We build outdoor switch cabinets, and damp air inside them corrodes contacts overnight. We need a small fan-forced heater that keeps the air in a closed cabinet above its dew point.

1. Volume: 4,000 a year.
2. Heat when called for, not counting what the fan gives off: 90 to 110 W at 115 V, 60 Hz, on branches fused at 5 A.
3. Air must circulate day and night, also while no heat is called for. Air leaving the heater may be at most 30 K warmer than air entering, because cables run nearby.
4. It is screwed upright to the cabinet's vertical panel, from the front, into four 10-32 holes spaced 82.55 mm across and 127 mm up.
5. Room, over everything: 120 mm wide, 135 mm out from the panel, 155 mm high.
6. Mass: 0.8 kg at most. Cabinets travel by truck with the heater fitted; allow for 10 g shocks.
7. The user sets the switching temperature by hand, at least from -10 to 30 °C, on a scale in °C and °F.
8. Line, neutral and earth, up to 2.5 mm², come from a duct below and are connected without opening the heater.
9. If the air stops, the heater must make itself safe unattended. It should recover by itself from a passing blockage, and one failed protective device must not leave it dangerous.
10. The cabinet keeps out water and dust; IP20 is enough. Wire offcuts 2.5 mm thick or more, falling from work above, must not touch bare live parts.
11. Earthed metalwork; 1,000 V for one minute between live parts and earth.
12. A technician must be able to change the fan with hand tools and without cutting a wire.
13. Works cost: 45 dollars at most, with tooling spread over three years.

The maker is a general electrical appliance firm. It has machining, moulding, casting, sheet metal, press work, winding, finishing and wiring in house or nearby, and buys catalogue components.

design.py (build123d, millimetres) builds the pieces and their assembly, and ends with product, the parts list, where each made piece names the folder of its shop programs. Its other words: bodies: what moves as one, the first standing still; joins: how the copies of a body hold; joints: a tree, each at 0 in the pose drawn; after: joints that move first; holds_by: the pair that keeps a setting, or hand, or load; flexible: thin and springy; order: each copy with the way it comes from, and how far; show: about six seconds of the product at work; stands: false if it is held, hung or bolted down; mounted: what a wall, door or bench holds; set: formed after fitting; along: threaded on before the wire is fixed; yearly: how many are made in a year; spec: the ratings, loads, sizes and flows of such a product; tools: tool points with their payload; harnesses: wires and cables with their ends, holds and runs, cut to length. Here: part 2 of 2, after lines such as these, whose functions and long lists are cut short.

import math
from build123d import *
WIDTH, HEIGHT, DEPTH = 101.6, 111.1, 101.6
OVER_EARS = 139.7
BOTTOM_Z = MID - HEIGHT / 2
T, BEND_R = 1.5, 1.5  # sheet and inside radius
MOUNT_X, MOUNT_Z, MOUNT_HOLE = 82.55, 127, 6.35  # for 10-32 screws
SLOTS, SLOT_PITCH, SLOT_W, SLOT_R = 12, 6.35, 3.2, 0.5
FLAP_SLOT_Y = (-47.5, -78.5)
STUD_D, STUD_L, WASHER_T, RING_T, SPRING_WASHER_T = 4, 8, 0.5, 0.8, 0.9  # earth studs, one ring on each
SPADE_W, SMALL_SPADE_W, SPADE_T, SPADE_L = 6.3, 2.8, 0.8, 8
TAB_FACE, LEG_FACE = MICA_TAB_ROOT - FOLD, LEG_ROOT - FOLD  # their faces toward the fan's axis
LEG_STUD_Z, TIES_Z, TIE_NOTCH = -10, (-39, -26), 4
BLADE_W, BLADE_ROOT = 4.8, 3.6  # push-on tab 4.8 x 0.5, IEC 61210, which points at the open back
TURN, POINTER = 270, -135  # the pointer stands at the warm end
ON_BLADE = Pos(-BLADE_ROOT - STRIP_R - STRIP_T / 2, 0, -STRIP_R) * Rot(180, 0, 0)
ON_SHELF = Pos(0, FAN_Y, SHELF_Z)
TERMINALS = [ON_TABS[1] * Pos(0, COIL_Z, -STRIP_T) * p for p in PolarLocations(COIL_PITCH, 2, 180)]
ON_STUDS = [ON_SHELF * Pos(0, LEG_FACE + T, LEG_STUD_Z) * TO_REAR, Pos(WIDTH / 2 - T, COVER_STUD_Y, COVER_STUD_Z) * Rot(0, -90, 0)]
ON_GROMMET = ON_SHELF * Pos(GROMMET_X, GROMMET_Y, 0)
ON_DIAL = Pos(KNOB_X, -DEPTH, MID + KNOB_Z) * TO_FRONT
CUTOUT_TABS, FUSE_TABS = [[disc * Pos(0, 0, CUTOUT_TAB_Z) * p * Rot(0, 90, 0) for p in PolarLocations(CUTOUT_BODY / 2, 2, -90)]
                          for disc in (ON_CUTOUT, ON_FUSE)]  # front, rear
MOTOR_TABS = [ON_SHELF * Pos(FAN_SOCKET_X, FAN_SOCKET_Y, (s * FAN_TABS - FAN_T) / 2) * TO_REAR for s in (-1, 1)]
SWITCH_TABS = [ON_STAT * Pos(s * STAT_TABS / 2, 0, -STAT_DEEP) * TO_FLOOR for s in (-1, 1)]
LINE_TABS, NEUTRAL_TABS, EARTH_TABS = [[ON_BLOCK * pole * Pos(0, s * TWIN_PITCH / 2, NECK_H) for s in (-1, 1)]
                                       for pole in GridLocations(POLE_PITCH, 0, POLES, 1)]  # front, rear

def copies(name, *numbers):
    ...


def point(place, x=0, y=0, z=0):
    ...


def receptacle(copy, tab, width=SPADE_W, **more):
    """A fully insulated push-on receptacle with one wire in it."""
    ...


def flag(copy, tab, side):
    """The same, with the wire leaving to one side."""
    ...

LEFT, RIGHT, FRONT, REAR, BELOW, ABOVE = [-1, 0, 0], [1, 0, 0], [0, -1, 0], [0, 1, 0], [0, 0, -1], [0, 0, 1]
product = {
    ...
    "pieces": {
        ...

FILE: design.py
        # The screws below go in with thread-locker, which no join names
        "Hood screw": {"bought": "ISO7045 M3x6"},
        "Block screw": {"bought": "ISO7045 M2.5x12"},
        "Shelf screw": {"bought": "ISO7045 M3x6"},
        "Back screw": {"bought": "ISO7045 M3x6"},
        "Set screw": {"bought": "ISO4026 M3x6"},
    },
    "bodies": {"housing": ["Cover-1"], "rotor": ["Fan rotor-1"],
               "knob": ["Thermostat spindle-1", "Knob-1", "Knob insert-1", "Knob cap-1", "Set screw-1"]},
    "joins": [
        ["Label-1", "Cover-1", "glue"], ["Dial-1", "Cover-1", "glue"],  # self-adhesive backs
        ["Knob cap-1", "Knob-1", "glue"],  # as the knob is bought
        # Studs and nuts are clinched: the sheet flows into their undercuts, and there is no interference fit
        ["Earth stud-1", "Shelf-1", "press"], ["Earth stud-2", "Cover-1", "press"],
        *[[nut, "Shelf-1", "press"] for nut in copies("Fan nut", 1, 2, 3, 4) + copies("Shelf nut", 1, 2, 3, 4) + copies("Hood nut", 1, 2)],
        *[[nut, "Back plate-1", "press"] for nut in copies("Back nut", 1, 2, 3, 4, 5, 6)],
        # Each rivet has its head on the mica or the disc's ear, and is rolled over on the sheet
        *[[rivet, "Shelf-1", "stake"] for rivet in copies("Plate rivet", 1, 2, 3, 4)],
        *[[rivet, "Hood-1", "stake"] for rivet in copies("Disc rivet", 1, 2, 3, 4)],
        *[[f"Link rivet-{n}", strip, "stake"] for n, strip in enumerate(copies("Link", 1, 2, 3) + copies("Terminal", 1, 2), 1)],
        # Resistance welds, made with tweezer electrodes on the undrawn end loops
        *[[f"Heating coil-{n}", end, "weld"]
          for ends in (["Link-1", "Link-1", "Link-3", "Link-3"], ["Terminal-1", "Link-2", "Link-2", "Terminal-2"])
          for n, end in enumerate(ends, 1)],
    ],
    "joints": [
        {"name": "setting", "type": "hinge", "on": "housing", "moves": "knob", "at": point(ON_DIAL), "axis": FRONT,
         "range": [0, TURN], "holds_by": ["Thermostat spindle-1", "Thermostat bush-1"]},  # the unit's own friction and stops, undrawn
        {"name": "fan", "type": "hinge", "on": "housing", "moves": "rotor", "at": point(ON_SHELF), "axis": BELOW},
    ],
    "order": [
        {"group": "front plate", "steps": [
            {"put": ["Mica plate-1"]},
            {"put": copies("Link", 1, 3), "from": FRONT, "travel": 12},
            {"put": copies("Link rivet", 1, 3), "from": REAR, "travel": 12}]},
        {"group": "rear plate", "steps": [
            {"put": ["Mica plate-2"]},
            {"put": ["Link-2", *copies("Terminal", 1, 2)], "from": REAR, "travel": 12},
            {"put": copies("Link rivet", 2, 4, 5), "from": FRONT, "travel": 12}]},
        {"group": "coils", "steps": [
            {"put": ["Coil support-1"]},
            {"put": copies("Heating coil", 1, 2, 3, 4), "from": FRONT, "travel": 45},
            {"put": ["Coil support-2"], "from": REAR, "travel": 25}]},
        {"group": "hood", "steps": [
            {"put": ["Hood-1"]},
            {"put": ["Cut-out cap-1", "Cut-out body-1", *copies("Cut-out tab", 1, 2)], "from": ABOVE, "travel": 10},
            {"put": ["Thermal fuse cap-1", "Thermal fuse body-1", *copies("Thermal fuse tab", 1, 2)], "from": ABOVE, "travel": 15},
            {"put": copies("Disc rivet", 1, 2, 3, 4), "from": ABOVE, "travel": 15}]},
        {"group": "core", "steps": [
            {"put": ["Shelf-1"]},
            {"put": copies("Fan nut", 1, 2, 3, 4), "from": ABOVE, "travel": 20},
            {"put": ["Earth stud-1"], "from": FRONT, "travel": 100},
            {"put": ["Hood nut-1", *copies("Shelf nut", 1, 2)], "path": [[5, 0, 0], [0, 0, 20]]},
            {"put": ["Hood nut-2", *copies("Shelf nut", 3, 4)], "path": [[-5, 0, 0], [0, 0, 20]]},
            {"put": ["@front plate"], "path": [[0, 5, 0], [0, 0, 30]]},
            {"put": copies("Plate rivet", 1, 2), "path": [[0, 15, 0], [0, 0, 30]]},
            {"put": ["@rear plate"], "path": [[0, -5, 0], [0, 0, 30]]},
            {"put": copies("Plate rivet", 3, 4), "path": [[0, -15, 0], [0, 0, 30]]},
            {"put": ["@coils"], "from": ABOVE, "travel": 35},  # the coils are then stretched and hooked on end by end
            {"put": ["@hood"], "from": ABOVE, "travel": 30},
            {"put": ["Hood screw-1"], "from": LEFT, "travel": 25},
            {"put": ["Hood screw-2"], "from": RIGHT, "travel": 25},
            {"put": ["Fan frame-1", "Fan rotor-1", "Fan socket-1", *copies("Fan tab", 1, 2)], "from": BELOW, "travel": 70},
            {"put": copies("Toothed washer", 1, 2, 3, 4), "from": BELOW, "travel": 45},
            {"put": copies("Fan screw", 1, 2, 3, 4), "from": BELOW, "travel": 75}]},
        {"group": "back", "steps": [
            {"put": ["Back plate-1"]},
            {"put": copies("Back nut", 1, 2), "path": [[5, 0, 0], [0, -20, 0]]},
            {"put": copies("Back nut", 3, 4), "path": [[-5, 0, 0], [0, -20, 0]]},
            {"put": ["Back nut-5"], "path": [[0, 0, -5], [0, -20, 0]]},
            {"put": ["Back nut-6"], "path": [[0, 0, 5], [0, -20, 0]]}]},
        {"put": ["Cover-1"]},
        {"put": ["Earth stud-2"], "from": RIGHT, "travel": 15},
        {"put": ["Thermostat bush-1", "Thermostat body-1", "Thermostat spindle-1", *copies("Thermostat tab", 1, 2)], "from": REAR, "travel": 125},
        {"put": ["Bush washer-1"], "from": FRONT, "travel": 25},
        {"put": ["Panel nut-1"], "from": FRONT, "travel": 25},
        {"put": ["Label-1", "Dial-1"], "from": FRONT, "travel": 25},
        {"put": ["Terminal block-1", *copies("Block contact", 1, 2, 3)], "from": BELOW, "travel": 35},
        {"put": copies("Block screw", 1, 2), "from": BELOW, "travel": 25},
        {"put": ["Toothed washer-6"], "path": [[-12, 0, 0], [0, 50, 0]]},
        {"put": ["Spring washer-2"], "path": [[-12, 0, 0], [0, 50, 0]]},
        {"put": ["Earth nut-2"], "path": [[-12, 0, 0], [0, 50, 0]]},
        {"put": ["@core"], "from": REAR, "travel": 110},
        {"put": copies("Shelf screw", 1, 2), "from": LEFT, "travel": 15},
        {"put": copies("Shelf screw", 3, 4), "from": RIGHT, "travel": 15},
        {"put": ["Grommet-1", "Toothed washer-5"], "from": REAR, "travel": 20},
        {"put": ["Spring washer-1"], "from": REAR, "travel": 20},
        {"put": ["Earth nut-1"], "from": REAR, "travel": 20},
        {"put": ["@back"], "from": REAR, "travel": 25},
        {"put": copies("Back screw", 1, 2), "from": LEFT, "travel": 15},
        {"put": copies("Back screw", 3, 4), "from": RIGHT, "travel": 15},
        {"put": ["Back screw-5"], "from": ABOVE, "travel": 25},
        {"put": ["Back screw-6"], "from": BELOW, "travel": 25},
        {"put": ["Knob-1", "Knob insert-1", "Knob cap-1"], "from": FRONT, "travel": 20},
        {"put": ["Set screw-1"], "from": [1, 0, 1], "travel": 15},
    ],
    # Line, thermostat, cut-out, thermal fuse, coils, neutral; the fan lies across the supply and always runs.
    # The heater has no overcurrent fuse: the cabinet's branch fuse, 5 A at most, protects its leads.
    # Thermostat, block and the cover's stud are wired in the empty cover; all that is joined later faces the open back.
    "harnesses": [
        {"name": "Mains", "after": "Block screw-2",  # made with the grommet on it
         "ends": {
             "line": receptacle("Block contact-1", LINE_TABS[1], SMALL_SPADE_W),
             "neutral": receptacle("Block contact-2", NEUTRAL_TABS[0], SMALL_SPADE_W),
             "neutral twin": receptacle("Block contact-2", NEUTRAL_TABS[1], SMALL_SPADE_W),
             "thermostat": receptacle("Thermostat tab-2", SWITCH_TABS[1]),
             "fan line": receptacle("Fan tab-1", MOTOR_TABS[0], SMALL_SPADE_W, after="Grommet-1"),
             "fan neutral": receptacle("Fan tab-2", MOTOR_TABS[1], SMALL_SPADE_W, after="Grommet-1"),
             "cutout": receptacle("Cut-out tab-2", CUTOUT_TABS[1], after="Grommet-1"),
             "element": receptacle("Terminal-1", TERMINALS[0] * ON_BLADE, BLADE_W, after="Grommet-1")},
         "holds": {
             "low": {"tie": "Shelf-1", "at": point(ON_SHELF, 2, LEG_FACE + T + 0.8, TIES_Z[0]), "along": ABOVE, "after": "Grommet-1"},
             "tie": {"tie": "Shelf-1", "at": point(ON_SHELF, -3, LEG_FACE + T + 1.7, TIES_Z[1]), "along": ABOVE, "after": "Grommet-1"},
             "high": {"at": point(ON_GROMMET, z=8), "along": ABOVE, "after": "Grommet-1"}},
         "runs": [*[[end, length, [-11, -12, 45], "tie"] for end, length in (("line", 30), ("neutral", 35), ("neutral twin", 33))],
                  ["thermostat", 75, [12, -12, 33], "low", 15, "tie"],
                  ["tie", 35, [-20, -6, 60], "fan line"], ["tie", 40, [-22, -5, 67], "fan neutral"],
                  ["tie", 42, point(ON_GROMMET), "high"], ["high", 38, "cutout"], ["high", 22, "element"]],
         "wires": [["L switched", "thermostat.1", "cutout.1", "AWG20 red PTFE", 0.9],
                   ["N", "neutral.1", "element.1", "AWG20 white PTFE", 0.9],
                   ["L", "line.1", "fan line.1", "AWG20 black PTFE", 0.12],
                   ["N", "neutral twin.1", "fan neutral.1", "AWG20 white PTFE", 0.12]]},
        {"name": "Thermostat lead", "after": "Block screw-2",  # too short to reach the rotor
         "ends": {"line": receptacle("Block contact-1", LINE_TABS[0], SMALL_SPADE_W), "thermostat": receptacle("Thermostat tab-1", SWITCH_TABS[0])},
         "runs": [["line", 56, "thermostat"]],
         "wires": [["L", "line.1", "thermostat.1", "AWG20 black PTFE", 0.9]]},
        {"name": "Fuse lead", "after": "Hood screw-2",
         "ends": {"cutout": flag("Cut-out tab-1", CUTOUT_TABS[0], 1), "fuse": flag("Thermal fuse tab-1", FUSE_TABS[0], -1)},
         "runs": [["cutout", 25, "fuse"]],
         "wires": [["L limited", "cutout.1", "fuse.1", "AWG20 black PTFE", 0.9]]},
        {"name": "Element lead", "after": "Hood screw-2",
         "ends": {"fuse": receptacle("Thermal fuse tab-2", FUSE_TABS[1]), "element": receptacle("Terminal-2", TERMINALS[1] * ON_BLADE, BLADE_W)},
         "runs": [["fuse", 30, "element"]],
         "wires": [["L element", "fuse.1", "element.1", "AWG20 red PTFE", 0.9]]},
        {"name": "Earth", "after": "Toothed washer-6",
         "ends": {"supply": receptacle("Block contact-3", EARTH_TABS[0], SMALL_SPADE_W),
                  "cover": {"on": "Earth stud-2", "by": "ring M4", "at": point(ON_STUDS[1], z=WASHER_T), "out": REAR, "row": LEFT}},
         "runs": [["supply", 70, [20, -12, 48], [38, -10, 60], "cover"]],
         "wires": [["PE", "supply.1", "cover.1", "AWG18 green-yellow PTFE"]]},
        {"name": "Shelf earth", "after": "Toothed washer-6",
         "ends": {"supply": receptacle("Block contact-3", EARTH_TABS[1], SMALL_SPADE_W),
                  "shelf": {"on": "Earth stud-1", "by": "ring M4", "at": point(ON_STUDS[0], z=WASHER_T), "out": RIGHT, "row": REAR, "after": "Grommet-1"}},
         "runs": [["supply", 55, [18, -10, 58], "shelf"]],
         "wires": [["PE", "supply.1", "shelf.1", "AWG18 green-yellow PTFE"]]},
    ],
    "show": [{"move": {"setting": TURN, "fan": 1080}, "seconds": 2, "steady": True},
             {"move": {"setting": 90, "fan": 2160}, "seconds": 2, "steady": True},
             {"move": {"fan": 3240}, "seconds": 2, "steady": True}],
    "stands": False,
    "mounted": ["Cover-1"],  # by its ears, with the installer's four screws
    "spec": {"size": [106.4, 122.2, OVER_EARS], "grams": 693,  # as drawn, with screw heads, knob and wires
             "volts": 115, "watts": 100, "amps": 0.98, "hz": 60, "ip": 20, "cooling": "AF",
             "hot": {name: 350 for name in copies("Heating coil", 1, 2, 3, 4)},
             "mates": [["Cover-1", f"holes {MOUNT_X}"], ["Cover-1", f"holes {MOUNT_Z}"]],
             "swap": {"pull": FRONT, "grip": "Cover-1", "live": False, "tools": True},
             "flows": [{"of": "air", "in": [SLOT_PITCH / 2, FLAP_SLOT_Y[0], BOTTOM_Z + T],
                        "out": [SLOT_PITCH / 2, FLAP_SLOT_Y[0], BOTTOM_Z + HEIGHT - T]}]},
}
